We sell automation components from a catalogue to machine builders, small workshops and training labs. They ask for a compact air slide table, with cylinder and guided table in one unit, for the short axes of pick-and-place heads.

1. Volume: 3,000 a year.
2. Stroke 40 mm. At 0.5 MPa it pushes with 314 N going out and 236 N coming back, before friction.
3. It carries 6 kg at 220 mm/s, or 0.7 kg at 500 mm/s, and stops itself at both ends. The payload's centre lies over the middle of the work face's bolt pattern, up to 30 mm out from the face.
4. No free play as delivered. It may be mounted in any direction.
5. The work face lies 50 mm from the mounting base; customers' brackets fix this. At most 120 mm long when retracted, 115 mm wide over the air fittings, and 1.3 kg.
6. Mounting base: two M6 threads, 12 mm deep, 55 mm apart on the centre line. A 5 mm pin hole beside the front thread, and a slot 35 mm behind it, lie 30 mm toward the port side. M5 bolts put in from the work-face side must also hold the unit.
7. Work face: four M5 threads, 60 x 46 mm, with a 5 mm pin hole and slot 35 mm apart on the centre line. Front end: two M6 threads 58 mm apart, 25 mm from the work face.
8. Two Rc 1/8 ports for 6 mm tube, both on the right, seen along the outward stroke with the base up. The left side takes 4 mm round magnetic switches. Tubes and leads must not move.
9. Filtered air at 0.15 to 0.7 MPa, proof 1.05 MPa; -10 to 60 °C. The host has the valve and the speed throttles.
10. A middle-priced product: cost matters, but not at the expense of stiffness.
11. We have CNC mills and lathes, presses, grinders and an assembly room, with regular suppliers for castings, profiles, sheet metal, mouldings, heat treatment, coatings and standard parts.

---

**What the stops do to the slide**

1. **The end stop is the governing load.** I allow 0.6 kg for the moving parts. The energy is then ½ × 6.6 × 0.22² = 0.160 J with full payload and ½ × 1.3 × 0.5² = 0.163 J at top speed, so I rate the stops at 0.163 J. At 0.7 MPa the thrust is 440 N out and 330 N back. If a soft stop gives 0.42 mm, the outward peak is 2 × (0.163 J / 0.42 mm + 440 N), about 1,650 N. That squeeze is an estimate to be tested. With the stroke pointing straight down, the moving weight adds 2 × 65 = 130 N; the margins below cover it.

2. **That blow tips the table.** After the thrust, 1,210 N is left to brake the mass, of which 1,100 N acts on the payload. Its centre is 65 mm from the rod axes: 1,100 × 65 = 72 N·m, and the table's own mass adds about 2. The guideway must take 74 N·m.

**Fitting the thrust into 50 mm of height**

3. **Two 20 mm bores, 32 mm apart, with 10 mm rods.** 314 N at 0.5 MPa needs 628 mm². One bore would be 28.3 mm; with two 3 mm walls and the 20 mm that table and guideway need, it stands 54 mm high. Two 20 mm bores give the same area in a 30 mm body. The ring areas, 471 mm², give 236 N back. The 12 mm web between the bores holds the mounting threads and rail screws.

4. **One port feeds both bores.** A 2 mm orifice in each port's floor lines up with another through the web, so one drilling reaches both bores and needs no plug. At 500 mm/s the port orifice passes 628 × 500 / 3.14 = 100 m/s, well below the speed of sound. Ports and switch grooves are in the fixed body, so no tube or lead flexes.

**Carrying 74 N·m in a thin guideway**

5. **Crossed rollers, not rods or a ball rail.** If the rods were the guide, they would see 74,000 / 196 mm³ = 377 MPa, above the yield of annealed stainless bar. A bought 12 mm ball rail fits the height, but its long carriage is rated below 40 N·m. I use two rows of ten 4 mm rollers, 25 mm apart, each row 49.5 mm between end rollers. Preload aside, the worst roller carries 74,000 × 24.75 / 2,496 / cos 45° = 1,040 N. On the 2.55 mm of groove face that it touches in the rail, this gives about 2,700 MPa, against 4,000 MPa for hardened roller contacts, which leaves about 1,200 N a roller for preload.

6. **The rail reaches 11.5 mm past the body.** With the table out, rail and guides overlap by 59 mm. A rail that ended at the body would leave 47.5 mm, less than the row. At home the rail enters a window in the end plate and its stopper stays 1.5 mm behind the tool face.

7. **Preload by set screws.** One guide bears on the table's wall. Four M4 screws push the other inward until the play is gone. Plates on the ends of rail and guides stop the rows from creeping out.

**Keeping side load off the rods**

8. **Floating rod ends.** Each rod has at most 0.04 mm of clearance in its cover, so a rigid joint would need rods and guideway in line within that. Instead, a spool on each rod lies in an open slot of the end plate, with 0.75 mm of room round its waist and about 0.1 mm of play along the rod.

9. **The rod's weakest section** is its 4.6 mm thread relief: at most 825 / 16.6 = 50 MPa when the rods share the blow, and 99 MPa if one takes it all, against about 240 MPa yield for 303. Tightening stress and fatigue at the threads must still be added.

**Stopping at both ends**

10. **Polyurethane (TPU) bumpers.** Going out, a ring before each piston meets the rod cover, which bears through a brass ring on a circlip. The circlip's groove sees 825 / 35.3 = 23 MPa. Coming back, a button in the end plate meets the body; the pistons stay 2.6 mm off the head caps. At the same squeeze, this stop gives 2 × (0.163 J / 0.42 mm + 330 N) = 1,436 N. It loads each upper plate screw with (1,436 × 28 - 330 × 34.5) × 13.5 / 414.5 = 0.9 kN, against about 5 kN proof load for an 8.8 M4.

**Making 3,000 a year**

- Body and table: extruded 6063-T6, sawn, milled, hard anodised. The profile gives bores, channels and switch grooves along the whole length; the bores are then machined to size, and cross holes and seats milled or drilled.
- End plate: 6061-T6, milled, hard anodised.
- Rail and guides: O1 tool steel, milled, hardened and ground. The grooves have a round run-out for the wheel.
- Rods and rod-end spools: 303 stainless, turned; the rods ground and polished. Pistons, piston plates, spacer and rod covers: turned 6061-T6. Seal supports: turned brass, nickel plated.
- Stoppers: stamped 304 stainless.
- Head caps and roller strips: moulded acetal. Bumpers: moulded TPU.
- Bought: rollers, seals, O-rings, magnet, circlips, screws, dowels, elbows. The magnet rides on the piston beside the switch grooves; a spacer fills its place on the other.

**Assembly: guideway first, because the body hides most guide screws**

1. Screw the guides into the table, the fixed one tight, the other snug.
2. Snap the rollers into their strips. Hold the rail between the guides and feed in both rows.
3. Set the preload, tighten the loose guide, fit the stoppers and press two dowels into the table's front.
4. Build the piston sets and push them into the greased bores. Add rod covers with seals, supports, head caps and circlips.
5. Screw the spools onto the rods with thread sealant and press the rail's dowel into the body.
6. Lower the cylinder onto the rail: the dowel places it lengthwise, the seat sideways. Fit two M6 screws from the base.
7. Roll the table back, lift the end plate's slots over the spools, roll the table up onto the plate and fit four M4 screws. Snap in the end bumper.
8. Fit the elbows; test for leaks, stroke and smooth running at 0.15 MPa.

**Check against the brief**

1. Volume: processes chosen for 3,000 a year.
2. Stroke and force: met, 40 mm, 314 N and 236 N before friction.
3. Payload and speed: roller contact and plate screws hold by calculation; the rods aren't shown to until the sum in 9 above is complete. The 0.7 kg case takes the stops' full 0.163 J; a rating of 0.16 J would fall 2% short of it. Bumper squeeze, the other joints in the load path, life and speed are to be tested.
4. Free play: missed along the stroke, where the rod joints keep about 0.1 mm. In the guideway it is taken out at assembly, to be tested. In the rod joints, a slotted wave washer under one flange of each spool must take it up; its force and the longer spool it needs are to be worked out. Taking up wear later means lifting the cylinder off. Any direction: met for the guideway, where the weight adds most with the stroke pointing straight down: at most 130 N × 65 mm = 8.5 N·m to the 74, which still leaves about 1,100 N a roller for preload; lifting is under Pressure.
5. Size: met, 50 mm from base to work face, 107 mm long, 103 mm wide over the elbows. Mass: about 1.13 kg estimated, to be weighed.
6. Base: met, two M6 threads 12 mm deep and 55 mm apart, pin hole and slot 35 mm apart and 30 mm off centre. M5 bolts, with 8.5 mm heads, pass through 11 mm holes in the table and 9.5 mm holes in the rail with the table home.
7. Work face and front end: met, four M5 at 60 x 46 mm, pin hole and slot 35 mm apart; two M6 58 mm apart, 25 mm from the face. Screws that go more than 10 mm into the work face would push on the guides.
8. Ports and switches: places, port thread and switch size met. A parallel Rp 1/8 thread would take the same R 1/8 fittings but miss the Rc 1/8 asked for, so an 8.4 mm flat-bottomed drill and a taper tap cut the ports; a common 118° drill point would break into the bore. With 7.4 mm of full thread and a lead of three pitches, the tap reaches 7.4 + 3 × 0.907 = 10.1 mm; the port's floor lies 10.4 mm deep. The model shows the thread plain, at its gauge diameter. Sealing and switching are to be tested. The elbows as set stand about 8 mm past the base plane, beside the body; they swivel if a bracket is in the way.
9. Pressure: the thinnest pressurised wall between a bore and the outside is 2.2 mm and sees 1.05 × 10.8 / 2.2 = 5 MPa at proof, against 170 MPa yield. The acetal caps' 2.4 mm floors see about 10 MPa, against some 40 MPa at 60 °C. At 0.15 MPa the return thrust is 0.15 × 471 = 71 N; lifting the full 65 N leaves 6 N for friction, too little to count on. The buyer must be asked for a higher lowest pressure or a smaller payload there. Leakage, friction, creep and temperature are to be tested.
10. Cost: not costed; suppliers' prices are needed before release. Stiffness: not shown; the work face's deflection under load must be calculated, then measured.

Three limits go into the catalogue. The host's throttles must hold the impact to 0.163 J. There is no brake, so a vertical load falls when the air is vented. For vertical use, the host, which has the valve, must also have a pilot-operated check valve with a manual release. It goes in the tube, close to the port whose air holds the load up, so the unit's width stays as it is. Seals leak, so a held load can still sink, and after a stop in mid-stroke the trapped air can drive it up: it must be blocked both ways, and the trapped air then let out, before anyone works on the unit or under it. The end plate closes on the body with up to 330 N, or 330 + 65 = 395 N with the stroke pointing straight up, and needs a guard.

The wave washers and their longer spools aren't yet in the model that follows. They hold up its release.

design.py (build123d, millimetres) builds the pieces and their assembly, and ends with product, the parts list, where each made piece names the folder of its shop programs. Its other words: bodies: what moves as one, the first standing still; joins: how the copies of a body hold; joints: a tree, each at 0 in the pose drawn; flexible: thin and springy; stops: copies that meet at the end of a range; couples: gears, screws, belts and cables; cables: drawn only; order: each copy with the way it comes from, and how far; show: about six seconds of the product at work; stands: false if it is held, hung or bolted down; mounted: what a wall, door or bench holds; planet: wheels on a carrier; carries: the load of its use; yearly: how many are made in a year; spec: the ratings, loads, sizes and flows of such a product; aside: pushed off its place meanwhile; drives: what moves each axis; tools: tool points with their payload. Part 1 of 2:

FILE: design.py
"""Twin-rod air slide table, 20 mm bore, 40 mm stroke, mirrored hand."""

import math

from build123d import *


# Main sizes
BORE, BORE_PITCH, STROKE = 20, 32, 40
WIDTH, HEIGHT = 76, 50
BASE = 15  # from the bores' axes to the mounting base
AXIS_Z = HEIGHT - BASE
BORE_Y = (-BORE_PITCH / 2, BORE_PITCH / 2)
LEAD = 0.3  # chamfer at mouths and ends
FIT = 0.05  # play of a slip fit, taken off the shaft or added to the hole
COAT = 0.03  # what hard anodising takes from a hole; seats for standard sizes are cut that much over
PITCH = {3: 0.5, 4: 0.7, 5: 0.8, 6: 1}  # ISO coarse threads
CLEARANCE = {3: 3.4, 4: 4.5, 5: 5.5, 6: 6.6}

# Body: origin on the rear face, midway between the bores
BODY_L, BODY_FAR = 91.5, 35
BELLY, LEDGE, LEDGE_Y = 15, 14, 32.5  # underside, and its step over the table's lips
RIB_Y, STRIP_Y, CROWN_R, VALLEY_R = 7, 26, 13, 2  # channels in the base
RELIEF_Y, RELIEF_R = 15, 14  # channels in the underside
CORNER_R = 0.5
SWITCH_D, SWITCH_Y, SWITCH_PITCH, SWITCH_GAP = 4.2, 31, 6, 3  # grooves for 4 mm round cylinder switches
SWITCH_BAY, SWITCH_BAY_DEEP = 13, 1.2
MOUTH_D, MOUTH_LEAD = 22, 0.5
FRONT_MOUTH, REAR_MOUTH = 15.5, 4.5  # depths
SEAL_LEAD, SEAL_LEAD_ANGLE = 0.4, 30  # lead-in for the seals
CLIP_GROOVE_D, CLIP_GROOVE_W, CLIP_T = 23, 1.1, 1  # DIN 472 22 x 1
FRONT_CLIP_X, REAR_CLIP_X = 86.4, 1.5  # rear wall of each groove
PORT_X = (10, 64)
PORT_D, PORT_PITCH, PORT_CORE = 9.73, 0.907, 8.4  # Rc 1/8, cut with a taper tap, drawn plain at its gauge diameter
PORT_THREAD, PORT_DRILL = 9, 10.4  # the tap reaches 10.1: 7.4 of full thread, as ISO 7-1 asks, and a lead of 3 pitches
PASSAGE_D = 2  # an orifice in the floor of each port, and one in line with it through the centre web
UNDERCUT, UNDERCUT_ANGLE = 0.8, 14  # round each bore at the front orifices, so that the piston seal goes in clear of their edges
MOUNT_X, MOUNT_M, MOUNT_THREAD, MOUNT_CORE = (15, 70), 6, 12, 5.1  # M6 from the base, or M5 bolts through from the table's side
PIN_D, PIN_DEEP, PIN_SLOT, PIN_PITCH, BASE_PIN_Y = 5 + COAT, 5, 6, 35, -30  # 5 H9 as coated, for ISO 2338 pins
RAIL_SCREW_X, RAIL_SCREW_M, RAIL_SCREW_L = (44.5, 84.5), 6, 30
RAIL_SINK_D, RAIL_SINK = 11, 7
SEAT_X, SEAT_W, SEAT_DEEP, SEAT_PITCH = 82, 13, 1.5, 14  # seat of the optional stroke adjuster
SEAT_M, SEAT_THREAD, SEAT_DRILL = 6, 6.5, 8
REAR_HOLES = [(y, z) for y in (-30, 30) for z in (-9, 9)]  # for accessories
REAR_M, REAR_THREAD, REAR_DRILL = 5, 8, 10

# Table: origin on the work face, in the middle of the front end
TABLE_L, TABLE_H, TABLE_X = 93, 20.5, 134
PAD_Y, PAD_H, CORNER = (15, 30.5), 0.5, 2.5  # work face
FLOOR, FLOOR_RELIEF = 10, 1
LIP_Y, LIP_H = 33, 1
MARK_R, MARK_DEEP, TABLE_MARK_Y = 1.5, 0.3, 30.5  # grooves that tell the profiles apart
PRELOAD_GAP, PRELOAD_M, PRELOAD_L = 0.5, 4, 8
PRELOAD_X = (-7, -28, -49, -70)  # from the guide's front end, on solid bar between its counterbores
WORK_X, WORK_Y, WORK_M = (-14, -74), 23, 5
ACCESS_D = 11
ACCESS_X = [x + STROKE - TABLE_X for x in MOUNT_X]  # over the base threads when the table is home
DOG_X, DOG_W, DOG_DEEP, DOG_PITCH, DOG_Z = -73.5, 25, 2, 12, 13.5  # seat of the adjuster's dog

# End plate: origin as the table's
PLATE_T, PLATE_TOP, PLATE_MARK_Y = 13, 46, 32.8
WEB_T, SLOT_W, POCKET_W = 7, 12.5, 19
FORK_LEAD = 0.5  # on both faces of the web, for the bushings' flanges
WINDOW_W, WINDOW_Z, WINDOW_R = 27, (8.5, 22), 2.5  # the rail enters it at home
TOOL_GAP = 1.5  # from the rail's stopper to the tool face at home; the end bumper gives 1 at most
TOOL_HOLES, TOOL_M = [(y, 25) for y in (-29, 29)], 6
PLATE_SCREWS = [(s * y, z) for y, z in ((32.5, 14), (19.5, 5.5)) for s in (-1, 1)]
PLATE_M, PLATE_SCREW_L, PLATE_SINK_D, PLATE_SINK = 4, 16, 8, 4.5
PLATE_THREAD, PLATE_DRILL = 8.6, 9.8
DOWELS, DOWEL_D, DOWEL_L, DOWEL_HOLE = [(y, 4.5) for y in (-9, 9)], 3, 10, 6  # 0.03 tight in the coated table
DOWEL_SLIP_D, DOWEL_SLOT = DOWEL_D + FIT + COAT, 4  # one hole and one slot: the coated plate slides on and off them
BUTTON_Z, BUTTON_D, BUTTON_T = 28.5, 11, 2.5  # end bumper
STEM_D, STEM_L, BARB_D, BARB_LAND, BARB_L, BARB_ROOM = 5, 7, 5.8, 0.5, 2.5, 7

# Crossed-roller guideway
TRACK_Y, TRACK_Z = 12.5, 14.5  # the rollers' centres
ROLLER_D, ROLLER_L, ROLLER_EDGE, ROLLERS, ROLLER_PITCH = 4, 3.8, 0.2, 10, 5.5
VEE = ROLLER_D / math.sqrt(2)  # from a roller's centre to the root of its groove
VEE_RELIEF_R = 0.5  # round run-out for the grinding wheel
VEE_LEAD_L = 2  # each end of a raceway flares over this length
RAIL_L, RAIL_W, RAIL_H, RAIL_BOLT_D = 100, 24, 11, 9.5
RAIL_PIN_X, RAIL_PIN_D = 30, 3.2  # a dowel in the body's seat places the rail lengthwise
RAIL_SEAT_W = RAIL_W + COAT
GUIDE_L, GUIDE_W, GUIDE_H, GUIDE_Y, GUIDE_SET_BACK = 80, 14, 9, 13, 10
GUIDE_SCREW_Y, GUIDE_EDGE = 21, 0.8
GUIDE_SCREW_X = (-15.5, -40.5, -57)  # from the front end
GUIDE_M, GUIDE_SCREW_L, GUIDE_SINK_D = 5, 14, 9.5
GUIDE_SINK = 3.5  # for DIN 6912 low heads, so that the floor stays above the raceway's root
CHANNEL_Y = GUIDE_Y + GUIDE_W
STOPPER_T, STOPPER_R, STOPPER_M, STOPPER_SCREW_L, STOPPER_SINK_D = 2.5, 1.5, 3, 8, 6.8
STOPPER_THREAD, STOPPER_DRILL = 6.5, 7.3
RAIL_STOPPER, RAIL_STOPPER_Z, RAIL_STOPPER_PITCH = (23.5, 10), 15, 11
GUIDE_STOPPER, GUIDE_STOPPER_Y = (11, 8.6), 18.7
SPACER_L, SPACER_H, SPACER_T = 56.6, 8, 0.8  # 2.4 shorter than its track with the rods out, so the bumpers can give
SPACER_VEE, SPACER_W, SPACER_PLAY = 2.6, 4.2, 0.2
SPACER_THROAT = (3.8, 5.1)  # each roller snaps through it into its seat

# Cylinder parts: each has its origin on its rear face and z along the rod
ROD_D, ROD_FIT, ROD_M = 10, 0.04, 6
ROD_SHAFT_L, ROD_END_D, ROD_FLATS, ROD_FLATS_L = 62.5, 9.2, 8, 5  # the end with the flats passes under the rod seal's free lip
ROD_NECK_D, FRONT_STUD_L = 8, 10
RELIEF_D, RELIEF_W, RELIEF_ROOT = 4.6, 2, 0.6  # thread reliefs with round roots
ROD_TURN = (-12, 72)
PISTON_D, PISTON_L, PISTON_GROOVE_D, PISTON_GROOVE_W = 19.85, 6.4, 14, 2.6
MAGNET_D, MAGNET_BORE, MAGNET_T, MAGNET_PLAY = 18, 10, 3, 0.2
DISC_D, DISC_T = 17, 3  # piston plate
BUMPER_D, BUMPER_T = 16, 2.5
HUB_L = PISTON_L + MAGNET_T + MAGNET_PLAY
REAR_STUD_L = HUB_L + DISC_T
SHAFT_Z = REAR_STUD_L + BUMPER_T
SHOULDER_Z = SHAFT_Z + ROD_SHAFT_L
ROD_L = SHOULDER_Z + FRONT_STUD_L
O_RING_BORE, O_RING_CORD, O_GROOVE_D, O_GROOVE_W = 17.5, 1.5, 17.6, 2
COVER_SPIGOT_D, COVER_FLANGE_D = 19.92, 21.85  # the spigot alone centres the cover
COVER_SPIGOT_L, COVER_FLANGE_L, COVER_GROOVE_Z = 8.2, 6.3, 3
COVER_L = COVER_SPIGOT_L + COVER_FLANGE_L
CUP_D, CUP_H, CUP_ROOM, LIP_BITE = 16, 4, 4.4, 0.3  # rod seal
SUPPORT_T, SUPPORT_BORE = 4, 10.4
CAP_FLANGE_T, CAP_GROOVE_Z, CAP_LAND_Z, CAP_L = 1.7, 2.8, 5.8, 7.8  # the pistons stay further off than the end bumper is thick
CAP_PLAY, CAP_NOSE_D, CAP_HOLLOW_D, CAP_FLOOR, DRAFT = 0.2, 17, 13.4, 2.4, 1
FLANGE_D, FLANGE_T, SPOOL_D, KEY_AF, KEY_DEEP = 17, 3.5, 11, 6, 3  # floating bushing
BUSHING_PLAY = 0.12  # along the rod, before the plate is coated
BUSHING_L = 2 * FLANGE_T + WEB_T + BUSHING_PLAY

# Push-in elbow R 1/8 for 6 mm tube: origin on the port face, the tube goes in from +x
ELBOW_IN, ELBOW_NECK, ELBOW_HEX, ELBOW_HEX_H = 5.5, 2, 11, 4.5
ELBOW_D, ELBOW_SOCKET_H, ELBOW_BEND_D, ELBOW_AXIS = 11.5, 14.5, 9, 20
ELBOW_BARREL, ELBOW_RING_T, ELBOW_REACH = (6, 18.5), 2, 23
ELBOW_COLLAR, ELBOW_COLLAR_T = (13.5, 11.5), 1.7
ELBOW_BORE, ELBOW_SPIGOT_D, ELBOW_SLEEVE_D, ELBOW_SKIRT_D, ELBOW_SKIRT_L, TUBE_D = 4.2, 7, 7.6, 9.2, 2.5, 6.1
ELBOW_GUSSET, ELBOW_GUSSET_T, ELBOW_RUN_OUT = 2, 1.5, 0.8  # rib in the inner corner; groove behind the hexagon
ELBOW_LEAN = 7  # toward the front

# Places along the stroke, rods out. The air holds covers and caps against their circlips, 0.2 and 0.3 off their shoulders.
CIRCLIP_X = FRONT_CLIP_X + CLIP_GROOVE_W - CLIP_T
COVER_X = CIRCLIP_X - SUPPORT_T - COVER_L
ROD_X = COVER_X - SHAFT_Z
CAP_X = REAR_CLIP_X + CLIP_T
GUIDE_X = TABLE_X - GUIDE_SET_BACK
RAIL_X = TABLE_X - STROKE + PLATE_T - TOOL_GAP - STOPPER_T - RAIL_L
SPACER_X = (GUIDE_X - GUIDE_L + RAIL_X + RAIL_L) / 2
ROLLER_X = [(k - (ROLLERS - 1) / 2) * ROLLER_PITCH for k in range(ROLLERS)]
ROLLER_TILT = [45 * (-1) ** k for k in range(ROLLERS)]
CROSSED = [((SPACER_X + x, side * TRACK_Y, TRACK_Z), tilt) for side in (-1, 1) for x, tilt in zip(ROLLER_X, ROLLER_TILT)]  # each roller's centre and tilt

UP, DOWN = (Align.CENTER, Align.CENTER, Align.MIN), (Align.CENTER, Align.CENTER, Align.MAX)
DRILL_POINT, REAM_STOCK, REAM_ROOM = 140, 0.2, 0.6


def facing(normal, points):
    """Places on a face that looks along normal."""
    return Locations(*[Plane(point, z_dir=normal) for point in points])


def point_length(d):
    return d / 2 / math.tan(math.radians(DRILL_POINT / 2))


def plain_hole(d, depth, lead=LEAD):
    CounterSinkHole(d / 2, d / 2 + lead, depth, counter_sink_angle=90)


def drilled_hole(d, depth):
    """A blind hole that ends in the drill's point."""
    Cylinder(d / 2, depth, align=DOWN, mode=Mode.SUBTRACT)
    with Locations((0, 0, -depth)):
        Cone(0, d / 2, point_length(d), align=DOWN, mode=Mode.SUBTRACT)


def tapped_hole(m, thread, drill, lead=LEAD):
    plain_hole(m, thread, lead)
    drilled_hole(m - PITCH[m], drill)


def reamed_hole(d, depth):
    plain_hole(d, depth)
    drilled_hole(round(d - REAM_STOCK, 1), depth + REAM_ROOM)


def pin_slot(face, length, width, depth):
    """A short slot along the x of that face, with a chamfered mouth."""
    with BuildSketch(face, mode=Mode.PRIVATE) as slot:
        SlotOverall(length, width)
    extrude(slot.sketch, amount=-depth, mode=Mode.SUBTRACT)
    with BuildSketch(face.offset(-LEAD), mode=Mode.PRIVATE) as mouth:
        SlotOverall(length, width)
    extrude(mouth.sketch, amount=LEAD, taper=-45, mode=Mode.SUBTRACT)


def near(sketch, *points):
    """The corners of a sketch that lie nearest to these points."""
    return [sketch.vertices().sort_by_distance((*point, 0))[0] for point in points]


def rims(part, *circles):
    """Circular edges about z, each named by diameter and height."""
    edges = part.edges().filter_by(GeomType.CIRCLE)
    return [e for e in edges for d, z in circles if abs(2 * e.radius - d) < 1e-3 and abs(e.arc_center.Z - z) < 1e-3]


def ring_groove(inner_d, outer_d, z, width):
    with Locations((0, 0, z)):
        Cylinder(outer_d / 2 + 1, width, align=UP, mode=Mode.SUBTRACT)
        Cylinder(inner_d / 2, width, align=UP)


def body_section(base=BASE, seat=LEDGE, seat_w=RAIL_SEAT_W, bore=BORE):
    """The body across the bores. With other arguments it is the extrusion, before its faces are cut."""
    with BuildSketch() as section:
        Polygon((-WIDTH / 2, base), (-WIDTH / 2, -LEDGE), (-LEDGE_Y, -LEDGE), (-LEDGE_Y, -BELLY), (-seat_w / 2, -BELLY), (-seat_w / 2, -seat),
                (seat_w / 2, -seat), (seat_w / 2, -BELLY), (LEDGE_Y, -BELLY), (LEDGE_Y, -LEDGE), (BODY_FAR, -LEDGE), (BODY_FAR, base), align=None)
        for side in (-1, 1):
            centre = side * BORE_PITCH / 2
            for inner, radius, way in ((RIB_Y, CROWN_R, 1), (RELIEF_Y, RELIEF_R, -1)):
                with BuildSketch(mode=Mode.SUBTRACT):
                    with Locations((side * (inner + STRIP_Y) / 2, way * BASE)):
                        Rectangle(STRIP_Y - inner, BASE)
                    with Locations((centre, 0)):
                        Circle(radius, mode=Mode.SUBTRACT)
            fillet(near(section, (side * RIB_Y, BORE / 2), (side * STRIP_Y, BORE / 2), (side * STRIP_Y, -BORE / 2)), VALLEY_R)
            fillet(near(section, (side * STRIP_Y, -BELLY), (side * RELIEF_Y, -RELIEF_R)), CORNER_R)
        lips = SWITCH_BAY / 2 - SWITCH_BAY_DEEP
        Polygon((BODY_FAR, -SWITCH_BAY / 2), (BODY_FAR, SWITCH_BAY / 2), (BODY_FAR - SWITCH_BAY_DEEP, lips), (BODY_FAR - SWITCH_BAY_DEEP, -lips), align=None, mode=Mode.SUBTRACT)
        with Locations((SWITCH_Y, -SWITCH_PITCH / 2), (SWITCH_Y, SWITCH_PITCH / 2)):
            Circle(SWITCH_D / 2, mode=Mode.SUBTRACT)
            Rectangle(BODY_FAR - SWITCH_Y, SWITCH_GAP, align=(Align.MIN, Align.CENTER), mode=Mode.SUBTRACT)
        fillet(near(section, (-WIDTH / 2, -LEDGE), (BODY_FAR, -LEDGE)), CORNER_R)
        chamfer(near(section, (-seat_w / 2, -BELLY), (seat_w / 2, -BELLY)), LEAD)
        with Locations(*[(y, 0) for y in BORE_Y]):
            Circle(bore / 2, mode=Mode.SUBTRACT)
    return section.sketch


def make_body():
    side = -WIDTH / 2
    with BuildPart() as body:
        extrude(Plane.YZ * body_section(), BODY_L, dir=(1, 0, 0))
        for x, way, depth, groove in ((0, -1, REAR_MOUTH, REAR_CLIP_X), (BODY_L, 1, FRONT_MOUTH, BODY_L - FRONT_CLIP_X - CLIP_GROOVE_W)):
            with facing((way, 0, 0), [(x, y, 0) for y in BORE_Y]):
                plain_hole(MOUTH_D, depth, MOUTH_LEAD)
                with Locations((0, 0, -groove)):
                    Cylinder(CLIP_GROOVE_D / 2, CLIP_GROOVE_W, align=DOWN, mode=Mode.SUBTRACT)
                with Locations((0, 0, -depth)):
                    Cone(BORE / 2, BORE / 2 + SEAL_LEAD, SEAL_LEAD / math.tan(math.radians(SEAL_LEAD_ANGLE)), align=DOWN, mode=Mode.SUBTRACT)
        for way in (-1, 1):
            with facing((way, 0, 0), [(PORT_X[1], y, 0) for y in BORE_Y]):
                Cone(BORE / 2 + UNDERCUT, BORE / 2, UNDERCUT / math.tan(math.radians(UNDERCUT_ANGLE)), align=UP, mode=Mode.SUBTRACT)
        with facing((0, 0, -1), [(RAIL_PIN_X, 0, -LEDGE)]):
            reamed_hole(DOWEL_D, DOWEL_L / 2)
        with facing((-1, 0, 0), [(0, y, z) for y, z in REAR_HOLES]):
            tapped_hole(REAR_M, REAR_THREAD, REAR_DRILL)
        # Base: mounting threads, rail screws, pin hole and slot
        with Locations(*[(x, 0, BASE) for x in MOUNT_X]):
            plain_hole(MOUNT_M, MOUNT_THREAD)
            Hole(MOUNT_CORE / 2, BASE + BELLY)
        with Locations(*[(x, 0, BASE) for x in RAIL_SCREW_X]):
            plain_hole(RAIL_SINK_D, RAIL_SINK, LEAD / 2)
            Hole(CLEARANCE[RAIL_SCREW_M] / 2, BASE + BELLY)
        with Locations((MOUNT_X[1], BASE_PIN_Y, BASE)):
            reamed_hole(PIN_D, PIN_DEEP)
        pin_slot(Plane((MOUNT_X[1] - PIN_PITCH, BASE_PIN_Y, BASE), (1, 0, 0), (0, 0, 1)), PIN_SLOT, PIN_D, PIN_DEEP)
        # Port side: ports with their passages, adjuster seat
        with facing((0, -1, 0), [(x, side, 0) for x in PORT_X]):
            plain_hole(PORT_D, PORT_THREAD, MOUTH_LEAD)
            Hole(PORT_CORE / 2, PORT_DRILL)
            Hole(PASSAGE_D / 2, BORE_Y[1] - side)
        with Locations((SEAT_X, side, 0)):
            Box(SEAT_W, 2 * SEAT_DEEP, HEIGHT, mode=Mode.SUBTRACT)
        with facing((0, -1, 0), [(SEAT_X, side + SEAT_DEEP, s * SEAT_PITCH / 2) for s in (-1, 1)]):
            tapped_hole(SEAT_M, SEAT_THREAD, SEAT_DRILL)
    return body.part


def table_section(face=0, floor=FLOOR, wall=CHANNEL_Y):
    """The table across the guides. With other arguments it is the extrusion, before its faces are cut."""
    edge, step = WIDTH / 2, TABLE_H - LIP_H

    def half(side, wall_y):
        corners = [(PAD_Y[0], PAD_H), (PAD_Y[0], face), (PAD_Y[1], face), (PAD_Y[1], PAD_H), (edge - CORNER, PAD_H), (edge, PAD_H + CORNER), (edge, TABLE_H),
                   (LIP_Y, TABLE_H), (LIP_Y, step), (wall_y, step), (wall_y, floor), (GUIDE_Y, floor), (GUIDE_Y, FLOOR - FLOOR_RELIEF)]
        return [(side * y, z) for y, z in corners]

    with BuildSketch() as section:
        Polygon(*half(1, CHANNEL_Y + PRELOAD_GAP), *half(-1, wall)[::-1], align=None)
        fillet(near(section, *[(s * GUIDE_Y, FLOOR - FLOOR_RELIEF) for s in (-1, 1)], *[(s * LIP_Y, step) for s in (-1, 1)]), CORNER_R)
        with Locations(*[(s * TABLE_MARK_Y, step + MARK_R - MARK_DEEP) for s in (-1, 1)]):
            Circle(MARK_R, mode=Mode.SUBTRACT)
    return section.sketch


def make_table():
    screw_x = [x - GUIDE_SET_BACK for x in GUIDE_SCREW_X]
    with BuildPart() as table:
        extrude(Plane.YZ * table_section(), TABLE_L, dir=(-1, 0, 0))
        # Work face
        with facing((0, 0, -1), [(x, s * WORK_Y, 0) for x in WORK_X for s in (-1, 1)]):
            plain_hole(WORK_M, FLOOR)
        with facing((0, 0, -1), [(x, 0, PAD_H) for x in ACCESS_X]):
            plain_hole(ACCESS_D, FLOOR)
        with facing((0, 0, -1), [(WORK_X[0], 0, PAD_H)]):
            reamed_hole(PIN_D, PIN_DEEP)
        pin_slot(Plane((WORK_X[0] - PIN_PITCH, 0, PAD_H), (1, 0, 0), (0, 0, -1)), PIN_SLOT, PIN_D, PIN_DEEP)
        # Threads of the guide screws and the preload screws
        with Locations(*[(x, s * GUIDE_SCREW_Y, FLOOR) for x in screw_x for s in (-1, 1)]):
            plain_hole(GUIDE_M, FLOOR)
        with facing((0, 1, 0), [(x - GUIDE_SET_BACK, WIDTH / 2, TRACK_Z) for x in PRELOAD_X]):
            plain_hole(PRELOAD_M, WIDTH / 2 - CHANNEL_Y)
        # Dog seat
        with Locations((DOG_X, -WIDTH / 2, 0)):
            Box(DOG_W, 2 * DOG_DEEP, HEIGHT, mode=Mode.SUBTRACT)
        with facing((0, -1, 0), [(DOG_X + s * DOG_PITCH / 2, DOG_DEEP - WIDTH / 2, DOG_Z) for s in (-1, 1)]):
            plain_hole(SEAT_M, SEAT_THREAD)
            Hole((SEAT_M - PITCH[SEAT_M]) / 2, WIDTH / 2 - CHANNEL_Y)
        # Front end
        with facing((1, 0, 0), [(0, y, z) for y, z in PLATE_SCREWS]):
            tapped_hole(PLATE_M, PLATE_THREAD, PLATE_DRILL)
        with facing((1, 0, 0), [(0, y, z) for y, z in DOWELS]):
            reamed_hole(DOWEL_D, DOWEL_L / 2)
    return table.part


def make_end_plate():
    edge = WIDTH / 2
    with BuildPart() as plate:
        with BuildSketch(Plane.YZ):
            Polygon((CORNER - edge, PAD_H), (edge - CORNER, PAD_H), (edge, PAD_H + CORNER), (edge, PLATE_TOP), (-edge, PLATE_TOP), (-edge, PAD_H + CORNER), align=None)
            with Locations((0, sum(WINDOW_Z) / 2)):
                RectangleRounded(WINDOW_W, WINDOW_Z[1] - WINDOW_Z[0], WINDOW_R, mode=Mode.SUBTRACT)
            with Locations((PLATE_MARK_Y, PLATE_TOP + MARK_R - MARK_DEEP)):
                Circle(MARK_R, mode=Mode.SUBTRACT)
        extrude(amount=PLATE_T)
        # Open slots for the bushings: narrow through the web, wide for the outer flange
        for width, x in ((SLOT_W, 0), (POCKET_W, WEB_T)):
            with BuildSketch(Plane.YZ.offset(x)):
                with Locations(*[(y, AXIS_Z) for y in BORE_Y]):
                    Circle(width / 2)
                    Rectangle(width, BASE, align=(Align.CENTER, Align.MIN))
            extrude(amount=PLATE_T, mode=Mode.SUBTRACT)
        web_edges = [e for e in plate.edges().filter_by(Plane.YZ) if round(e.center().X, 3) in (0, WEB_T)]
        chamfer([e for e in web_edges if abs(abs(e.center().Y) - BORE_Y[1]) < SLOT_W / 2 + FIT and AXIS_Z - SLOT_W / 2 - FIT < e.center().Z < PLATE_TOP - FIT], FORK_LEAD)
        with facing((1, 0, 0), [(PLATE_T, y, z) for y, z in PLATE_SCREWS]):
            CounterBoreHole(CLEARANCE[PLATE_M] / 2, PLATE_SINK_D / 2, PLATE_SINK, PLATE_T)
        with facing((1, 0, 0), [(PLATE_T, y, z) for y, z in TOOL_HOLES]):
            plain_hole(TOOL_M, PLATE_T)
        with facing((1, 0, 0), [(PLATE_T, 0, BUTTON_Z)]):
            Hole(BARB_ROOM / 2, PLATE_T - STEM_L)
        with facing((-1, 0, 0), [(0, 0, BUTTON_Z)]):
            plain_hole(STEM_D, PLATE_T)
        with facing((-1, 0, 0), [(0, *DOWELS[0])]):
            reamed_hole(DOWEL_SLIP_D, DOWEL_HOLE)
        pin_slot(Plane((0, *DOWELS[1]), (0, 1, 0), (-1, 0, 0)), DOWEL_SLOT, DOWEL_SLIP_D, DOWEL_HOLE)
    return plate.part


def vee_groove(y, way):
    """Cuts a raceway, with its run-out, into a section. The rollers' centres lie at y; way points into the metal."""
    with Locations((y, 0)):
        Rectangle(ROLLER_D, ROLLER_D, rotation=45, mode=Mode.SUBTRACT)
    with Locations((y + way * (VEE - VEE_RELIEF_R), 0)):
        Circle(VEE_RELIEF_R, mode=Mode.SUBTRACT)


def vee_leads(y, x0, x1):
    """Flares both ends of the raceway whose rollers lie at y."""
    for x, way in ((x0, 1), (x1, -1)):
        mouth = []
        for depth, size in ((0, ROLLER_D + 2 * LEAD), (VEE_LEAD_L, ROLLER_D)):
            with BuildSketch(Plane.YZ.offset(x + way * depth), mode=Mode.PRIVATE) as square:
                with Locations((y, 0)):
                    Rectangle(size, size, rotation=45)
            mouth.append(square.sketch)
        loft(mouth, ruled=True, mode=Mode.SUBTRACT)


def make_rail():
    """Origin on the rear end, level with the rollers."""
    low = FLOOR - TRACK_Z
    with BuildPart() as rail:
        with BuildSketch(Plane.YZ) as section:
            with Locations((0, low + RAIL_H / 2)):
                Rectangle(RAIL_W - FIT, RAIL_H)
            chamfer(section.vertices(), LEAD)
            for side in (-1, 1):
                vee_groove(side * TRACK_Y, -side)
        extrude(amount=RAIL_L)
        for side in (-1, 1):
            vee_leads(side * TRACK_Y, 0, RAIL_L)
        with Locations((RAIL_PIN_X - RAIL_X, 0, low + RAIL_H)):
            plain_hole(RAIL_PIN_D, RAIL_H)
        with Locations(*[(x - RAIL_X, 0, low + RAIL_H) for x in RAIL_SCREW_X]):
            plain_hole(RAIL_SCREW_M, RAIL_H)
        with Locations(*[(x - RAIL_X, 0, low + RAIL_H) for x in MOUNT_X]):
            plain_hole(RAIL_BOLT_D, RAIL_H)  # room for the heads of M5 mounting bolts
        for x, way in ((0, -1), (RAIL_L, 1)):
            with facing((way, 0, 0), [(x, s * RAIL_STOPPER_PITCH / 2, RAIL_STOPPER_Z - TRACK_Z) for s in (-1, 1)]):
                tapped_hole(STOPPER_M, STOPPER_THREAD, STOPPER_DRILL)
    return rail.part


def make_adjusting_guide():
    """Origin on the front end, on the line of the rollers."""
    with BuildPart() as guide:
        with BuildSketch(Plane.YZ) as section:
            with Locations((GUIDE_Y - TRACK_Y + GUIDE_W / 2, 0)):
                Rectangle(GUIDE_W, GUIDE_H)
            inner, back = section.vertices().group_by(Axis.X)
            chamfer(inner, GUIDE_EDGE)
            chamfer(near(section, *[(v.X, v.Y) for v in back]), LEAD)
            vee_groove(0, 1)
        extrude(amount=-GUIDE_L)
        vee_leads(0, -GUIDE_L, 0)
        with Locations(*[(x, GUIDE_SCREW_Y - TRACK_Y, GUIDE_H / 2) for x in GUIDE_SCREW_X]):
            CounterBoreHole(CLEARANCE[GUIDE_M] / 2, GUIDE_SINK_D / 2, GUIDE_SINK, GUIDE_H)
        fillet(rims(guide, (GUIDE_SINK_D, GUIDE_H / 2 - GUIDE_SINK)), CORNER_R)
        for x, way in ((-GUIDE_L, -1), (0, 1)):
            with facing((way, 0, 0), [(x, GUIDE_STOPPER_Y - TRACK_Y, 0)]):
                tapped_hole(STOPPER_M, STOPPER_THREAD, STOPPER_DRILL)
    return guide.part


def make_fixed_guide():
    with BuildPart() as guide:
        mirror(make_adjusting_guide(), about=Plane.XZ)
    return guide.part


def stopper(size, holes):
    with BuildPart() as plate:
        with BuildSketch():
            RectangleRounded(*size, STOPPER_R)
        extrude(amount=STOPPER_T)
        with Locations(*[(x, 0, STOPPER_T) for x in holes]):
            CounterSinkHole(CLEARANCE[STOPPER_M] / 2, STOPPER_SINK_D / 2, STOPPER_T, counter_sink_angle=90)  # ISO 10642 M3
    return plate.part


def make_rail_stopper():
    return stopper(RAIL_STOPPER, (-RAIL_STOPPER_PITCH / 2, RAIL_STOPPER_PITCH / 2))


def make_guide_stopper():
    return stopper(GUIDE_STOPPER, (0,))


def make_roller_spacer():
    """Blocks that lie in the raceways between the rollers, tied by two webs that run in the gap.
    Each seat has its roller's shape and tilt: the blocks wrap round the roller, and the webs hold its ends."""
    with BuildPart() as seat:
        Cylinder((ROLLER_D + SPACER_PLAY) / 2, ROLLER_L + SPACER_PLAY)
        chamfer(seat.edges().filter_by(GeomType.CIRCLE), ROLLER_EDGE + SPACER_PLAY / 4)
    with BuildPart() as spacer:
        with BuildSketch(Plane.YZ):
            RegularPolygon(SPACER_VEE, 4)
            Rectangle(SPACER_W, SPACER_H, mode=Mode.INTERSECT)
            Rectangle(SPACER_T, SPACER_H)
        extrude(amount=SPACER_L / 2, both=True)
        with Locations(*[(x, 0, 0) for x in ROLLER_X]):
            Box(SPACER_THROAT[0], SPACER_H, SPACER_THROAT[1], mode=Mode.SUBTRACT)
        with Locations(*[Location((x, 0, 0), (tilt, 0, 0)) for x, tilt in zip(ROLLER_X, ROLLER_TILT)]):
            add(seat.part, mode=Mode.SUBTRACT)
    return spacer.part


def make_rod():
    """The lead-in for the rod seal lies behind the flats, so that it runs all round."""
    shaft_d = ROD_D - ROD_FIT
    lead_l = (shaft_d - ROD_END_D) / 2 / math.tan(math.radians(SEAL_LEAD_ANGLE))
    with BuildPart() as rod:
        Cylinder(ROD_M / 2, ROD_L, align=UP)
        with Locations((0, 0, REAR_STUD_L)):
            Cylinder(ROD_NECK_D / 2, BUMPER_T, align=UP)
        with Locations((0, 0, SHAFT_Z)):
            Cylinder(shaft_d / 2, ROD_SHAFT_L - ROD_FLATS_L - lead_l, align=UP)
            Cylinder(ROD_END_D / 2, ROD_SHAFT_L, align=UP)
        with Locations((0, 0, SHOULDER_Z - ROD_FLATS_L)):
            Cone(shaft_d / 2, ROD_END_D / 2, lead_l, align=DOWN)
        for z in (HUB_L - RELIEF_W, SHOULDER_Z):
            ring_groove(RELIEF_D, ROD_M, z, RELIEF_W)
            fillet(rims(rod, (RELIEF_D, z), (RELIEF_D, z + RELIEF_W)), RELIEF_ROOT)
        chamfer(rims(rod, (ROD_M, 0), (ROD_M, ROD_L)), (ROD_M - RELIEF_D) / 2)
        chamfer(rims(rod, (ROD_END_D, SHOULDER_Z)), LEAD)
        with Locations(*[(0, s * (ROD_FLATS + ROD_D) / 2, SHOULDER_Z) for s in (-1, 1)]):
            Box(ROD_D, ROD_D, ROD_FLATS_L, align=DOWN, mode=Mode.SUBTRACT)
    return rod.part


def make_piston():
    """A collet holds it by its lands while a spanner turns the rod in."""
    hub_d = MAGNET_BORE - MAGNET_PLAY
    with BuildPart() as piston:
        Cylinder(PISTON_D / 2, PISTON_L, align=UP)
        Cylinder(hub_d / 2, HUB_L, align=UP)
        ring_groove(PISTON_GROOVE_D, PISTON_D, (PISTON_L - PISTON_GROOVE_W) / 2, PISTON_GROOVE_W)
        chamfer(rims(piston, (PISTON_D, 0), (PISTON_D, PISTON_L), (hub_d, HUB_L)), LEAD)
        with Locations((0, 0, HUB_L)):
            plain_hole(ROD_M, HUB_L)
    return piston.part


def plain_ring(outer_d, bore, thickness):
    """A turned ring, chamfered round both faces, with the bore's lead-in on its front face."""
    with BuildPart() as ring:
        Cylinder(outer_d / 2, thickness, align=UP)
        chamfer(rims(ring, (outer_d, 0), (outer_d, thickness)), LEAD)
        with Locations((0, 0, thickness)):
            plain_hole(bore, thickness)
    return ring.part


def make_piston_plate():
    return plain_ring(DISC_D, ROD_M + 2 * FIT, DISC_T)


def make_piston_spacer():
    """It takes the magnet's place on the piston that is away from the switches."""
    return plain_ring(MAGNET_D, MAGNET_BORE, MAGNET_T)


def make_seal_support():
    return plain_ring(MOUTH_D - 2 * FIT, SUPPORT_BORE, SUPPORT_T)


def make_rod_cover():
    with BuildPart() as cover:
        Cylinder(COVER_SPIGOT_D / 2, COVER_SPIGOT_L, align=UP)
        with Locations((0, 0, COVER_SPIGOT_L)):
            Cylinder(COVER_FLANGE_D / 2, COVER_FLANGE_L, align=UP)
        ring_groove(O_GROOVE_D, BORE, COVER_GROOVE_Z, O_GROOVE_W)
        chamfer(rims(cover, (COVER_SPIGOT_D, 0), (COVER_FLANGE_D, COVER_L)), LEAD)
        with facing((0, 0, -1), [(0, 0, 0)]):
            plain_hole(ROD_D, COVER_L)
        with Locations((0, 0, COVER_L)):
            plain_hole(CUP_D, CUP_ROOM)
    return cover.part


def make_head_cap():
    slope = math.tan(math.radians(DRAFT))
    flange, land, nose, hollow, floor = (MOUTH_D - CAP_PLAY) / 2, (BORE - CAP_PLAY) / 2, CAP_NOSE_D / 2, CAP_HOLLOW_D / 2, CAP_L - CAP_FLOOR
    with BuildPart() as cap:
        with BuildSketch(Plane.XZ) as section:
            Polygon((hollow, 0), (flange, 0), (flange, CAP_FLANGE_T), (land, CAP_FLANGE_T), (land, CAP_GROOVE_Z), (O_GROOVE_D / 2, CAP_GROOVE_Z),
                    (O_GROOVE_D / 2, CAP_GROOVE_Z + O_GROOVE_W), (land, CAP_GROOVE_Z + O_GROOVE_W), (land, CAP_LAND_Z), (nose, CAP_LAND_Z),
                    (nose - slope * (CAP_L - CAP_LAND_Z), CAP_L), (0, CAP_L), (0, floor), (hollow - slope * floor, floor), align=None)
            fillet(near(section, (hollow, floor), (nose, CAP_L)), 1)
            fillet(near(section, (nose, CAP_LAND_Z)), CORNER_R)
            fillet(near(section, (land, CAP_FLANGE_T), (O_GROOVE_D / 2, CAP_GROOVE_Z), (O_GROOVE_D / 2, CAP_GROOVE_Z + O_GROOVE_W)), LEAD)
            chamfer(near(section, (land, CAP_LAND_Z)), LEAD)
        revolve(axis=Axis.Z)
    return cap.part


def make_floating_bushing():
    with BuildPart() as bushing:
        Cylinder(FLANGE_D / 2, BUSHING_L, align=UP)
        ring_groove(SPOOL_D, FLANGE_D, FLANGE_T, WEB_T + BUSHING_PLAY)
        chamfer(rims(bushing, *[(FLANGE_D, z) for z in (0, FLANGE_T, BUSHING_L - FLANGE_T, BUSHING_L)]), LEAD)
        with facing((0, 0, -1), [(0, 0, 0)]):
            plain_hole(ROD_M, BUSHING_L)
        with BuildSketch(Plane.XY.offset(BUSHING_L)):
            RegularPolygon(KEY_AF / 2 + FIT, 6, major_radius=False)  # for a 6 mm hexagon key
        extrude(amount=-KEY_DEEP, mode=Mode.SUBTRACT)
    return bushing.part


def make_rod_bumper():
    with BuildPart() as bumper:
        Cylinder(BUMPER_D / 2, BUMPER_T, align=UP)
        Hole(ROD_NECK_D / 2)
        fillet(rims(bumper, (BUMPER_D, BUMPER_T)), CORNER_R)
    return bumper.part


def make_end_bumper():
    """Origin under the head; the barb snaps out behind the plate's web."""
    with BuildPart() as bumper:
        Cylinder(BUTTON_D / 2, BUTTON_T, align=DOWN)
        fillet(rims(bumper, (BUTTON_D, -BUTTON_T)), CORNER_R)
        Cylinder(STEM_D / 2, STEM_L, align=UP)
        with Locations((0, 0, STEM_L)):
            Cylinder(BARB_D / 2, BARB_LAND, align=UP)
        with Locations((0, 0, STEM_L + BARB_LAND)):
            Cone(BARB_D / 2, STEM_D / 2 - CORNER_R, BARB_L, align=UP)
    return bumper.part


# Bought parts

def hex_socket(across, z, depth):
    with BuildSketch(Plane.XY.offset(z), mode=Mode.PRIVATE) as socket:
        RegularPolygon(across / 2, 6, major_radius=False)
    extrude(socket.sketch, amount=-depth, mode=Mode.SUBTRACT)


def cap_screw(m, length, head_h):
    """ISO 4762, or DIN 6912 with its low head"""
    head_d, key = {4: (7, 3), 5: (8.5, 4), 6: (10, 5)}[m]
    with BuildPart() as screw:
        Cylinder(head_d / 2, head_h, align=UP)
        Cylinder(m / 2, length, align=DOWN)
        chamfer(rims(screw, (head_d, head_h), (m, -length)), 0.1 * m)
        hex_socket(key, head_h, 0.55 * head_h)
    return screw.part


def make_rail_screw():
    return cap_screw(RAIL_SCREW_M, RAIL_SCREW_L, RAIL_SCREW_M)


def make_guide_screw():
    return cap_screw(GUIDE_M, GUIDE_SCREW_L, GUIDE_SINK)


def make_plate_screw():
    return cap_screw(PLATE_M, PLATE_SCREW_L, PLATE_M)


def make_stopper_screw():
    """ISO 10642"""
    head_d = 2.24 * STOPPER_M
    with BuildPart() as screw:
        Cylinder(STOPPER_M / 2, STOPPER_SCREW_L, align=DOWN)
        Cone(STOPPER_M / 2, head_d / 2, (head_d - STOPPER_M) / 2, align=DOWN)
        chamfer(rims(screw, (STOPPER_M, -STOPPER_SCREW_L)), LEAD)
        hex_socket(2, 0, 1.3)
    return screw.part


def make_preload_screw():
    """ISO 4026"""
    with BuildPart() as screw:
        Cylinder(PRELOAD_M / 2, PRELOAD_L, align=DOWN)
        chamfer(rims(screw, (PRELOAD_M, -PRELOAD_L)), 0.5)
        hex_socket(2, 0, 3)
    return screw.part


def make_dowel():
    """ISO 2338"""
    with BuildPart() as dowel:
        Cylinder(DOWEL_D / 2, DOWEL_L, align=UP)
        chamfer(dowel.edges().filter_by(GeomType.CIRCLE), LEAD)
    return dowel.part


def make_roller():
    with BuildPart() as roller:
        Cylinder(ROLLER_D / 2, ROLLER_L)
        chamfer(roller.edges().filter_by(GeomType.CIRCLE), ROLLER_EDGE)
    return roller.part


def make_magnet():
    with BuildPart() as magnet:
        Cylinder(MAGNET_D / 2, MAGNET_T, align=UP)
        Hole(MAGNET_BORE / 2)
    return magnet.part


def make_o_ring():
    with BuildPart() as ring:
        Torus((O_RING_BORE + O_RING_CORD) / 2, O_RING_CORD / 2)
    return ring.part


def make_piston_seal():
    """Drawn free: it stands into the bore's wall by its squeeze."""
    height = (BORE - PISTON_GROOVE_D) / 2 + 1.5 * LIP_BITE
    with BuildPart() as seal:
        with BuildSketch(Plane.XZ):
            with Locations(((PISTON_GROOVE_D + height) / 2, 0)):
                SlotOverall(height, PISTON_GROOVE_W - 0.4)
        revolve(axis=Axis.Z)
    return seal.part


def make_rod_seal():
    """A U-cup, drawn free, with its lips toward the piston."""
    inner, outer = ROD_D / 2, CUP_D / 2
    middle = (inner + outer) / 2
    with BuildPart() as seal:
        with BuildSketch(Plane.XZ):
            Polygon((inner - LIP_BITE, 0.6), (inner + 0.4, 0), (middle - 0.7, 0), (middle - 0.3, CUP_H / 2), (middle + 0.3, CUP_H / 2), (middle + 0.7, 0), (outer - 0.4, 0),
                    (outer + LIP_BITE, 0.6), (outer, CUP_H / 2), (outer - 0.1, CUP_H), (inner + 0.1, CUP_H), (inner, CUP_H / 2), align=None)
        revolve(axis=Axis.Z)
    return seal.part


def make_circlip():
    """DIN 472, sprung into its groove."""
    outer, lug, back, eye, gap = CLIP_GROOVE_D / 2, 4.2, 2.5, 2, 5.1
    reach, across = outer - lug + eye, gap / 2 + eye
    turn = math.asin(across / reach)
    with BuildPart() as ring:
        with BuildSketch() as flat:
            Circle(outer + back)
            with Locations((0, -0.2 * back)):
                Circle(outer - 0.8 * back, mode=Mode.SUBTRACT)
            with Locations(Location((0, 0, 0), (0, 0, math.degrees(turn)))):
                with Locations((-gap / 4, -outer)):
                    Rectangle(2 * eye + gap / 2, 2 * lug)
            mirror(about=Plane.YZ)
            Circle(outer, mode=Mode.INTERSECT)
            Rectangle(gap, 2 * outer, align=(Align.CENTER, Align.MAX), mode=Mode.SUBTRACT)
            fillet(flat.vertices(), 0.2 * back)
            with Locations(*[(side * across, -reach * math.cos(turn)) for side in (-1, 1)]):
                Circle(eye / 2, mode=Mode.SUBTRACT)
        extrude(amount=CLIP_T)
    return ring.part


def along_tube(x):
    return facing((1, 0, 0), [(x, 0, ELBOW_AXIS)])


def make_elbow_stud():
    top, corners = ELBOW_NECK + ELBOW_HEX_H, ELBOW_HEX / math.cos(math.radians(30))
    with BuildPart() as stud:
        with Locations((0, 0, ELBOW_NECK)):
            Cylinder(corners / 2, ELBOW_HEX_H, align=UP)
        chamfer(stud.edges().filter_by(GeomType.CIRCLE), (corners - ELBOW_HEX) / 2 - 0.1)
        with BuildSketch():
            RegularPolygon(ELBOW_HEX / 2 - 0.02, 6, major_radius=False)
        extrude(amount=top, mode=Mode.INTERSECT)
        with Locations((0, 0, -ELBOW_IN)):
            Cylinder(PORT_D / 2, ELBOW_IN + ELBOW_NECK, align=UP)
        ring_groove(PORT_CORE, PORT_D, ELBOW_NECK - ELBOW_RUN_OUT, ELBOW_RUN_OUT)
        chamfer(rims(stud, (PORT_D, -ELBOW_IN)), 0.6)
        Cylinder(ELBOW_SPIGOT_D / 2, ELBOW_SOCKET_H - 2, align=UP)
        Hole(ELBOW_BORE / 2)
    return stud.part


def make_elbow_body():
    start, end = ELBOW_BARREL
    foot = ELBOW_NECK + ELBOW_HEX_H
    with BuildPart() as body:
        with Locations((0, 0, foot)):
            Cylinder(ELBOW_D / 2, ELBOW_SOCKET_H - foot, align=UP)
        fillet(rims(body, (ELBOW_D, ELBOW_SOCKET_H)), 0.8)
        with BuildPart() as barrel:
            with along_tube(start):
                Cylinder(ELBOW_D / 2, end - start, align=UP)
            fillet(barrel.edges().filter_by(GeomType.CIRCLE).sort_by(Axis.X)[0], 0.8)
        with BuildSketch(Plane.XZ):
            with Locations((ELBOW_D / 2, ELBOW_AXIS - ELBOW_D / 2)):
                RegularPolygon(ELBOW_GUSSET, 4)
        extrude(amount=ELBOW_GUSSET_T / 2, both=True)
        for d, mode in ((ELBOW_BEND_D, Mode.ADD), (ELBOW_BORE, Mode.SUBTRACT)):
            with Locations((0, 0, ELBOW_AXIS)):
                Cylinder(d / 2, ELBOW_AXIS - foot, align=DOWN, mode=mode)
                Sphere(d / 2 + 0.02, rotation=(90, 0, 0), mode=mode)
            with along_tube(0):
                Cylinder(d / 2 - 0.02, end, align=UP, mode=mode)
        Cylinder(ELBOW_SPIGOT_D / 2, ELBOW_SOCKET_H - 2, align=UP, mode=Mode.SUBTRACT)
        with along_tube(end):
            CounterBoreHole(TUBE_D / 2, ELBOW_SKIRT_D / 2, 2 * ELBOW_SKIRT_L, end - start - 2)
    return body.part


def make_elbow_ring():
    with BuildPart() as ring:
        with along_tube(ELBOW_BARREL[1]):
            Cylinder(ELBOW_D / 2 - 0.2, ELBOW_RING_T, align=UP)
            Cylinder(ELBOW_SKIRT_D / 2, ELBOW_SKIRT_L, align=DOWN)
        fillet(ring.edges().filter_by(GeomType.CIRCLE).sort_by(Axis.X)[-1], 0.6)
        with along_tube(ELBOW_REACH):
            Hole(ELBOW_SLEEVE_D / 2, ELBOW_REACH)
    return ring.part


def make_elbow_collar():
    catch = ELBOW_BARREL[1] - ELBOW_SKIRT_L
    with BuildPart() as collar:
        with BuildSketch(Plane.YZ.offset(ELBOW_REACH)):
            with Locations((0, ELBOW_AXIS)):
                Ellipse(ELBOW_COLLAR[1] / 2, ELBOW_COLLAR[0] / 2)
        extrude(amount=-ELBOW_COLLAR_T)
        fillet(collar.faces().sort_by(Axis.X)[-1].edges(), 0.5)
        with along_tube(catch):
            Cylinder(ELBOW_SLEEVE_D / 2, ELBOW_REACH - catch, align=UP)
            Cylinder((ELBOW_SLEEVE_D + ELBOW_SKIRT_D) / 4, 1, align=DOWN)
        with along_tube(ELBOW_REACH):
            plain_hole(TUBE_D, ELBOW_REACH)
    return collar.part


def pointing(point, z_dir, x_dir=(0, 1, 0)):
    return Plane(point, x_dir, z_dir).location


def on_bores(x, way=1):
    return [pointing((x, y, AXIS_Z), (way, 0, 0)) for y in BORE_Y]

if __name__ == "__main__":
    guide_screws = [(GUIDE_X + x, s * GUIDE_SCREW_Y, FLOOR + GUIDE_H - GUIDE_SINK) for s in (-1, 1) for x in GUIDE_SCREW_X]
    rail_ends = [pointing((x, 0, RAIL_STOPPER_Z), (way, 0, 0)) for x, way in ((RAIL_X, -1), (RAIL_X + RAIL_L, 1))]
    guide_ends = [pointing((x, s * GUIDE_STOPPER_Y, TRACK_Z), (way, 0, 0)) for x, way in ((GUIDE_X - GUIDE_L, -1), (GUIDE_X, 1)) for s in (-1, 1)]
    sunk = STOPPER_T - (STOPPER_SINK_D - 2.24 * STOPPER_M) / 2
    stopper_screws = [end * Pos(s * RAIL_STOPPER_PITCH / 2, 0, sunk) for end in rail_ends for s in (-1, 1)] + [end * Pos(0, 0, sunk) for end in guide_ends]
    ports = [pointing((x, -WIDTH / 2, AXIS_Z), (0, -1, 0), (0, 0, 1)) for x in PORT_X]
    elbows = [port * Rot(0, 0, -ELBOW_LEAN) for port in ports]
    o_rings = on_bores(COVER_X + COVER_GROOVE_Z + O_GROOVE_W / 2) + on_bores(CAP_X + CAP_GROOVE_Z + O_GROOVE_W / 2)
    circlips = on_bores(CIRCLIP_X) + on_bores(REAR_CLIP_X)
    dowels = [pointing((TABLE_X - DOWEL_L / 2, y, z), (1, 0, 0)) for y, z in DOWELS] + [Location((RAIL_PIN_X, 0, AXIS_Z - LEDGE - DOWEL_L / 2))]

    rod, piston, piston_plate, piston_seal, rod_bumper = make_rod(), make_piston(), make_piston_plate(), make_piston_seal(), make_rod_bumper()
    cover, rod_seal, support, head_cap, bushing = make_rod_cover(), make_rod_seal(), make_seal_support(), make_head_cap(), make_floating_bushing()
    o_ring, circlip, roller, spacer, dowel = make_o_ring(), make_circlip(), make_roller(), make_roller_spacer(), make_dowel()
    rail_stopper, guide_stopper, stopper_screw = make_rail_stopper(), make_guide_stopper(), make_stopper_screw()
    rail_screw, guide_screw, plate_screw, preload_screw = make_rail_screw(), make_guide_screw(), make_plate_screw(), make_preload_screw()
    stud, elbow, ring, collar = make_elbow_stud(), make_elbow_body(), make_elbow_ring(), make_elbow_collar()

    assembly = Compound(children=[
        Location((0, 0, AXIS_Z)) * make_body(),  # Body-1
        Location((RAIL_X, 0, TRACK_Z)) * make_rail(),  # Rail-1
        *[Location((x, 0, HEIGHT - RAIL_SINK)) * rail_screw for x in RAIL_SCREW_X],  # Rail screw
        *[place * rail_stopper for place in rail_ends],  # Rail stopper
        *[place * cover for place in on_bores(COVER_X)],  # Rod cover
        *[place * rod_seal for place in on_bores(COVER_X + COVER_L - CUP_H)],  # Rod seal
        *[place * support for place in on_bores(COVER_X + COVER_L)],  # Seal support
        *[place * head_cap for place in on_bores(CAP_X)],  # Head cap
        *[place * o_ring for place in o_rings],  # O-ring
        *[place * circlip for place in circlips],  # Circlip
        *[place * stud for place in ports],  # Elbow stud
        *[place * elbow for place in elbows],  # Elbow body
        *[place * ring for place in elbows],  # Elbow ring
        *[place * collar for place in elbows],  # Elbow collar
        Location((TABLE_X, 0, 0)) * make_table(),  # Table-1
        Location((TABLE_X, 0, 0)) * make_end_plate(),  # End plate-1
        *[pointing((TABLE_X + PLATE_T - PLATE_SINK, y, z), (1, 0, 0)) * plate_screw for y, z in PLATE_SCREWS],  # Plate screw
        *[place * dowel for place in dowels],  # Dowel
        pointing((TABLE_X, 0, BUTTON_Z), (1, 0, 0)) * make_end_bumper(),  # End bumper-1
        Location((GUIDE_X, -TRACK_Y, TRACK_Z)) * make_fixed_guide(),  # Fixed guide-1
        Location((GUIDE_X, TRACK_Y, TRACK_Z)) * make_adjusting_guide(),  # Adjusting guide-1
        *[Location(point) * guide_screw for point in guide_screws],  # Guide screw
        *[pointing((GUIDE_X + x, CHANNEL_Y + PRELOAD_L, TRACK_Z), (0, 1, 0), (1, 0, 0)) * preload_screw for x in PRELOAD_X],  # Preload screw
        *[place * guide_stopper for place in guide_ends],  # Guide stopper
        *[place * stopper_screw for place in stopper_screws],  # Stopper screw
        *[place * Rot(0, 0, turn) * rod for place, turn in zip(on_bores(ROD_X), ROD_TURN)],  # Rod
        *[place * piston for place in on_bores(ROD_X)],  # Piston
        *[place * piston_seal for place in on_bores(ROD_X + PISTON_L / 2)],  # Piston seal
        on_bores(ROD_X + PISTON_L)[0] * make_piston_spacer(),  # Piston spacer-1
        on_bores(ROD_X + PISTON_L)[1] * make_magnet(),  # Magnet-1
        *[place * piston_plate for place in on_bores(ROD_X + HUB_L)],  # Piston plate
        *[place * rod_bumper for place in on_bores(ROD_X + REAR_STUD_L)],  # Rod bumper
        *[place * bushing for place in on_bores(ROD_X + SHOULDER_Z)],  # Floating bushing
        *[Location((SPACER_X, s * TRACK_Y, TRACK_Z)) * spacer for s in (-1, 1)],  # Roller spacer
        *[Location(centre, (tilt, 0, 0)) * roller for centre, tilt in CROSSED],  # Roller
    ])


def copies(name, *numbers):
    return [f"{name}-{n}" for n in numbers]


def thread(male, d, pitch, start, end):
    return {"male": male, "d": d, "pitch": pitch, "from": [0, 0, start], "to": [0, 0, end]}


def put(names, way, travel):
    return {"put": names, "from": way, "travel": travel}


FRONT, REAR, ABOVE, BELOW, PORT_SIDE, FAR_SIDE = [1, 0, 0], [-1, 0, 0], [0, 0, 1], [0, 0, -1], [0, -1, 0], [0, 1, 0]
ANODISED, GROUND = "#cfd0d2 anodised aluminium", "#a9a69a ground steel"
ELBOW = "push-in elbow R1/8, 6 mm tube, oval collar, 10 bar"
PRESSURE, MOST_PRESSURE = 0.5, 0.7  # MPa
PISTON_AREA, RING_AREA = 2 * math.pi * BORE ** 2 / 4, 2 * math.pi * (BORE ** 2 - ROD_D ** 2) / 4
PAYLOAD, MOVING_MASS = 6, 0.6  # kg
SPEED, IMPACT = 500, 0.163  # mm/s at most; J at most on either stop
LOADED_SPEED = round(1000 * math.sqrt(2 * IMPACT / (PAYLOAD + MOVING_MASS)), -1)
FAST_PAYLOAD = round(2 * IMPACT / (SPEED / 1000) ** 2 - MOVING_MASS, 1)
BLOW = 1650  # N on a stop, from that impact with the full thrust behind it
ROWS = [range(1, ROLLERS + 1), range(ROLLERS + 1, 2 * ROLLERS + 1)]
PRELOAD_SCREWS = copies("Preload screw", *range(1, len(PRELOAD_X) + 1))
CARRIAGE = ["Table-1", "Fixed guide-1", "Adjusting guide-1", *copies("Dowel", 1, 2), *copies("Guide screw", *range(1, 7)), *PRELOAD_SCREWS,
            *copies("Guide stopper", 1, 2, 3, 4), *copies("Stopper screw", 5, 6, 7, 8)]

product = {
    "name": "Twin-rod air slide table, 20 mm bore, 40 mm stroke",
    "yearly": 3000,
    "pieces": {
        "Body": {"folder": "body", "material": "aluminium 6063-T6", "finish": ANODISED},
        "Table": {"folder": "table", "material": "aluminium 6063-T6", "finish": ANODISED},
        "End plate": {"folder": "end_plate", "material": "aluminium 6061-T6", "finish": ANODISED},
        "Rail": {"folder": "rail", "material": "tool steel O1", "finish": GROUND},
        "Fixed guide": {"folder": "fixed_guide", "material": "tool steel O1", "finish": GROUND},
        "Adjusting guide": {"folder": "adjusting_guide", "material": "tool steel O1", "finish": GROUND},
        "Rail stopper": {"folder": "rail_stopper", "material": "stainless steel 304", "finish": "stainless steel"},
        "Guide stopper": {"folder": "guide_stopper", "material": "stainless steel 304", "finish": "stainless steel"},
        "Roller spacer": {"folder": "roller_spacer", "material": "acetal (POM)", "finish": "white plastic"},
        "Rod": {"folder": "rod", "material": "stainless steel 303", "finish": "polished stainless steel",
                "threads": [thread(True, ROD_M, PITCH[ROD_M], 0, HUB_L - RELIEF_W), thread(True, ROD_M, PITCH[ROD_M], SHOULDER_Z + RELIEF_W, ROD_L)]},
        "Piston": {"folder": "piston", "material": "aluminium 6061-T6", "finish": ANODISED, "threads": [thread(False, ROD_M, PITCH[ROD_M], 0, HUB_L)]},
        "Piston plate": {"folder": "piston_plate", "material": "aluminium 6061-T6", "finish": "aluminium"},
        "Piston spacer": {"folder": "piston_spacer", "material": "aluminium 6061-T6", "finish": "aluminium"},
        "Rod cover": {"folder": "rod_cover", "material": "aluminium 6061-T6", "finish": ANODISED},
        "Seal support": {"folder": "seal_support", "material": "brass C360", "finish": "nickel"},
        "Head cap": {"folder": "head_cap", "material": "acetal (POM)", "finish": "dark grey plastic"},
        "Floating bushing": {"folder": "floating_bushing", "material": "stainless steel 303", "finish": "stainless steel", "threads": [thread(False, ROD_M, PITCH[ROD_M], 0, BUSHING_L - KEY_DEEP)]},
        "Rod bumper": {"folder": "rod_bumper", "material": "TPU", "finish": "#b5702a plastic"},
        "End bumper": {"folder": "end_bumper", "material": "TPU", "finish": "#b5702a plastic"},
        "Roller": {"bought": "cylindrical roller 4 x 3.8, graded, 62 HRC", "material": "bearing steel 100Cr6", "finish": "steel", "grams": 0.37},
        "Piston seal": {"bought": "double-acting pneumatic piston seal 20 x 14 x 2.2, NBR, 10 bar", "material": "rubber NBR", "finish": "black rubber", "grams": 0.4},
        "Rod seal": {"bought": "pneumatic rod seal 10 x 16 x 4, U-cup, NBR, 10 bar", "material": "rubber NBR", "finish": "black rubber", "grams": 0.5},
        "O-ring": {"bought": f"ORING {O_RING_BORE}x{O_RING_CORD}", "material": "rubber NBR"},
        "Magnet": {"bought": "ring magnet 18 x 10 x 3, bonded neodymium, epoxy coated, magnetised along", "material": "neodymium", "finish": "dark grey", "grams": 3.2},
        "Circlip": {"bought": "bore circlip DIN 472 22 x 1, groove 23 x 1.1", "material": "spring steel", "finish": "blackened spring steel", "grams": 1.012, "flexible": True},
        "Rail screw": {"bought": f"ISO4762 M{RAIL_SCREW_M}x{RAIL_SCREW_L}", "finish": "nickel"},
        "Guide screw": {"bought": f"low-head socket screw DIN 6912 M{GUIDE_M}x{GUIDE_SCREW_L}, 8.8", "material": "bolt steel 23MnB4", "finish": "nickel", "grams": 3.1,
                        "threads": [thread(True, GUIDE_M, PITCH[GUIDE_M], 0, -GUIDE_SCREW_L)]},
        "Plate screw": {"bought": f"ISO4762 M{PLATE_M}x{PLATE_SCREW_L}", "finish": "nickel"},
        "Stopper screw": {"bought": f"ISO10642 M{STOPPER_M}x{STOPPER_SCREW_L}", "finish": "nickel"},
        "Preload screw": {"bought": f"ISO4026 M{PRELOAD_M}x{PRELOAD_L}", "finish": "blackened steel"},
        "Dowel": {"bought": f"ISO2338 {DOWEL_D}x{DOWEL_L}"},
        "Elbow stud": {"bought": ELBOW, "material": "brass", "finish": "nickel", "grams": 8, "threads": [thread(True, PORT_D, PORT_PITCH, ELBOW_NECK - ELBOW_RUN_OUT, -ELBOW_IN)]},
        "Elbow body": {"bought": ELBOW, "material": "pbt", "finish": "black plastic", "grams": 3.5},
        "Elbow ring": {"bought": ELBOW, "material": "brass", "finish": "nickel", "grams": 1},
        "Elbow collar": {"bought": ELBOW, "material": "pom", "finish": "#3a72ee plastic", "grams": 0.5},
    },
    "bodies": {
        "cylinder": ["Body-1"],
        "table": [*CARRIAGE, "End plate-1", "End bumper-1", "Piston spacer-1", "Magnet-1", *copies("Plate screw", 1, 2, 3, 4),
                  *[c for name in ("Rod", "Piston", "Piston seal", "Piston plate", "Rod bumper", "Floating bushing") for c in copies(name, 1, 2)]],
        "near row": ["Roller spacer-1"],
        "far row": ["Roller spacer-2"],
        **{f"roller {n}": [f"Roller-{n}"] for row in ROWS for n in row},
    },
    # Anaerobic sealant locks both studs of each rod and closes the thread through its piston.
    "joins": [["Dowel-1", "Table-1", "press"], ["Dowel-2", "Table-1", "press"], ["Dowel-3", "Body-1", "press"], ["End bumper-1", "End plate-1", "snap"],
              *[[f"{name}-{n}", f"Rod-{n}", "glue"] for name in ("Piston", "Floating bushing") for n in (1, 2)],
              *[[f"Elbow ring-{n}", f"Elbow body-{n}", "press"] for n in (1, 2)]],
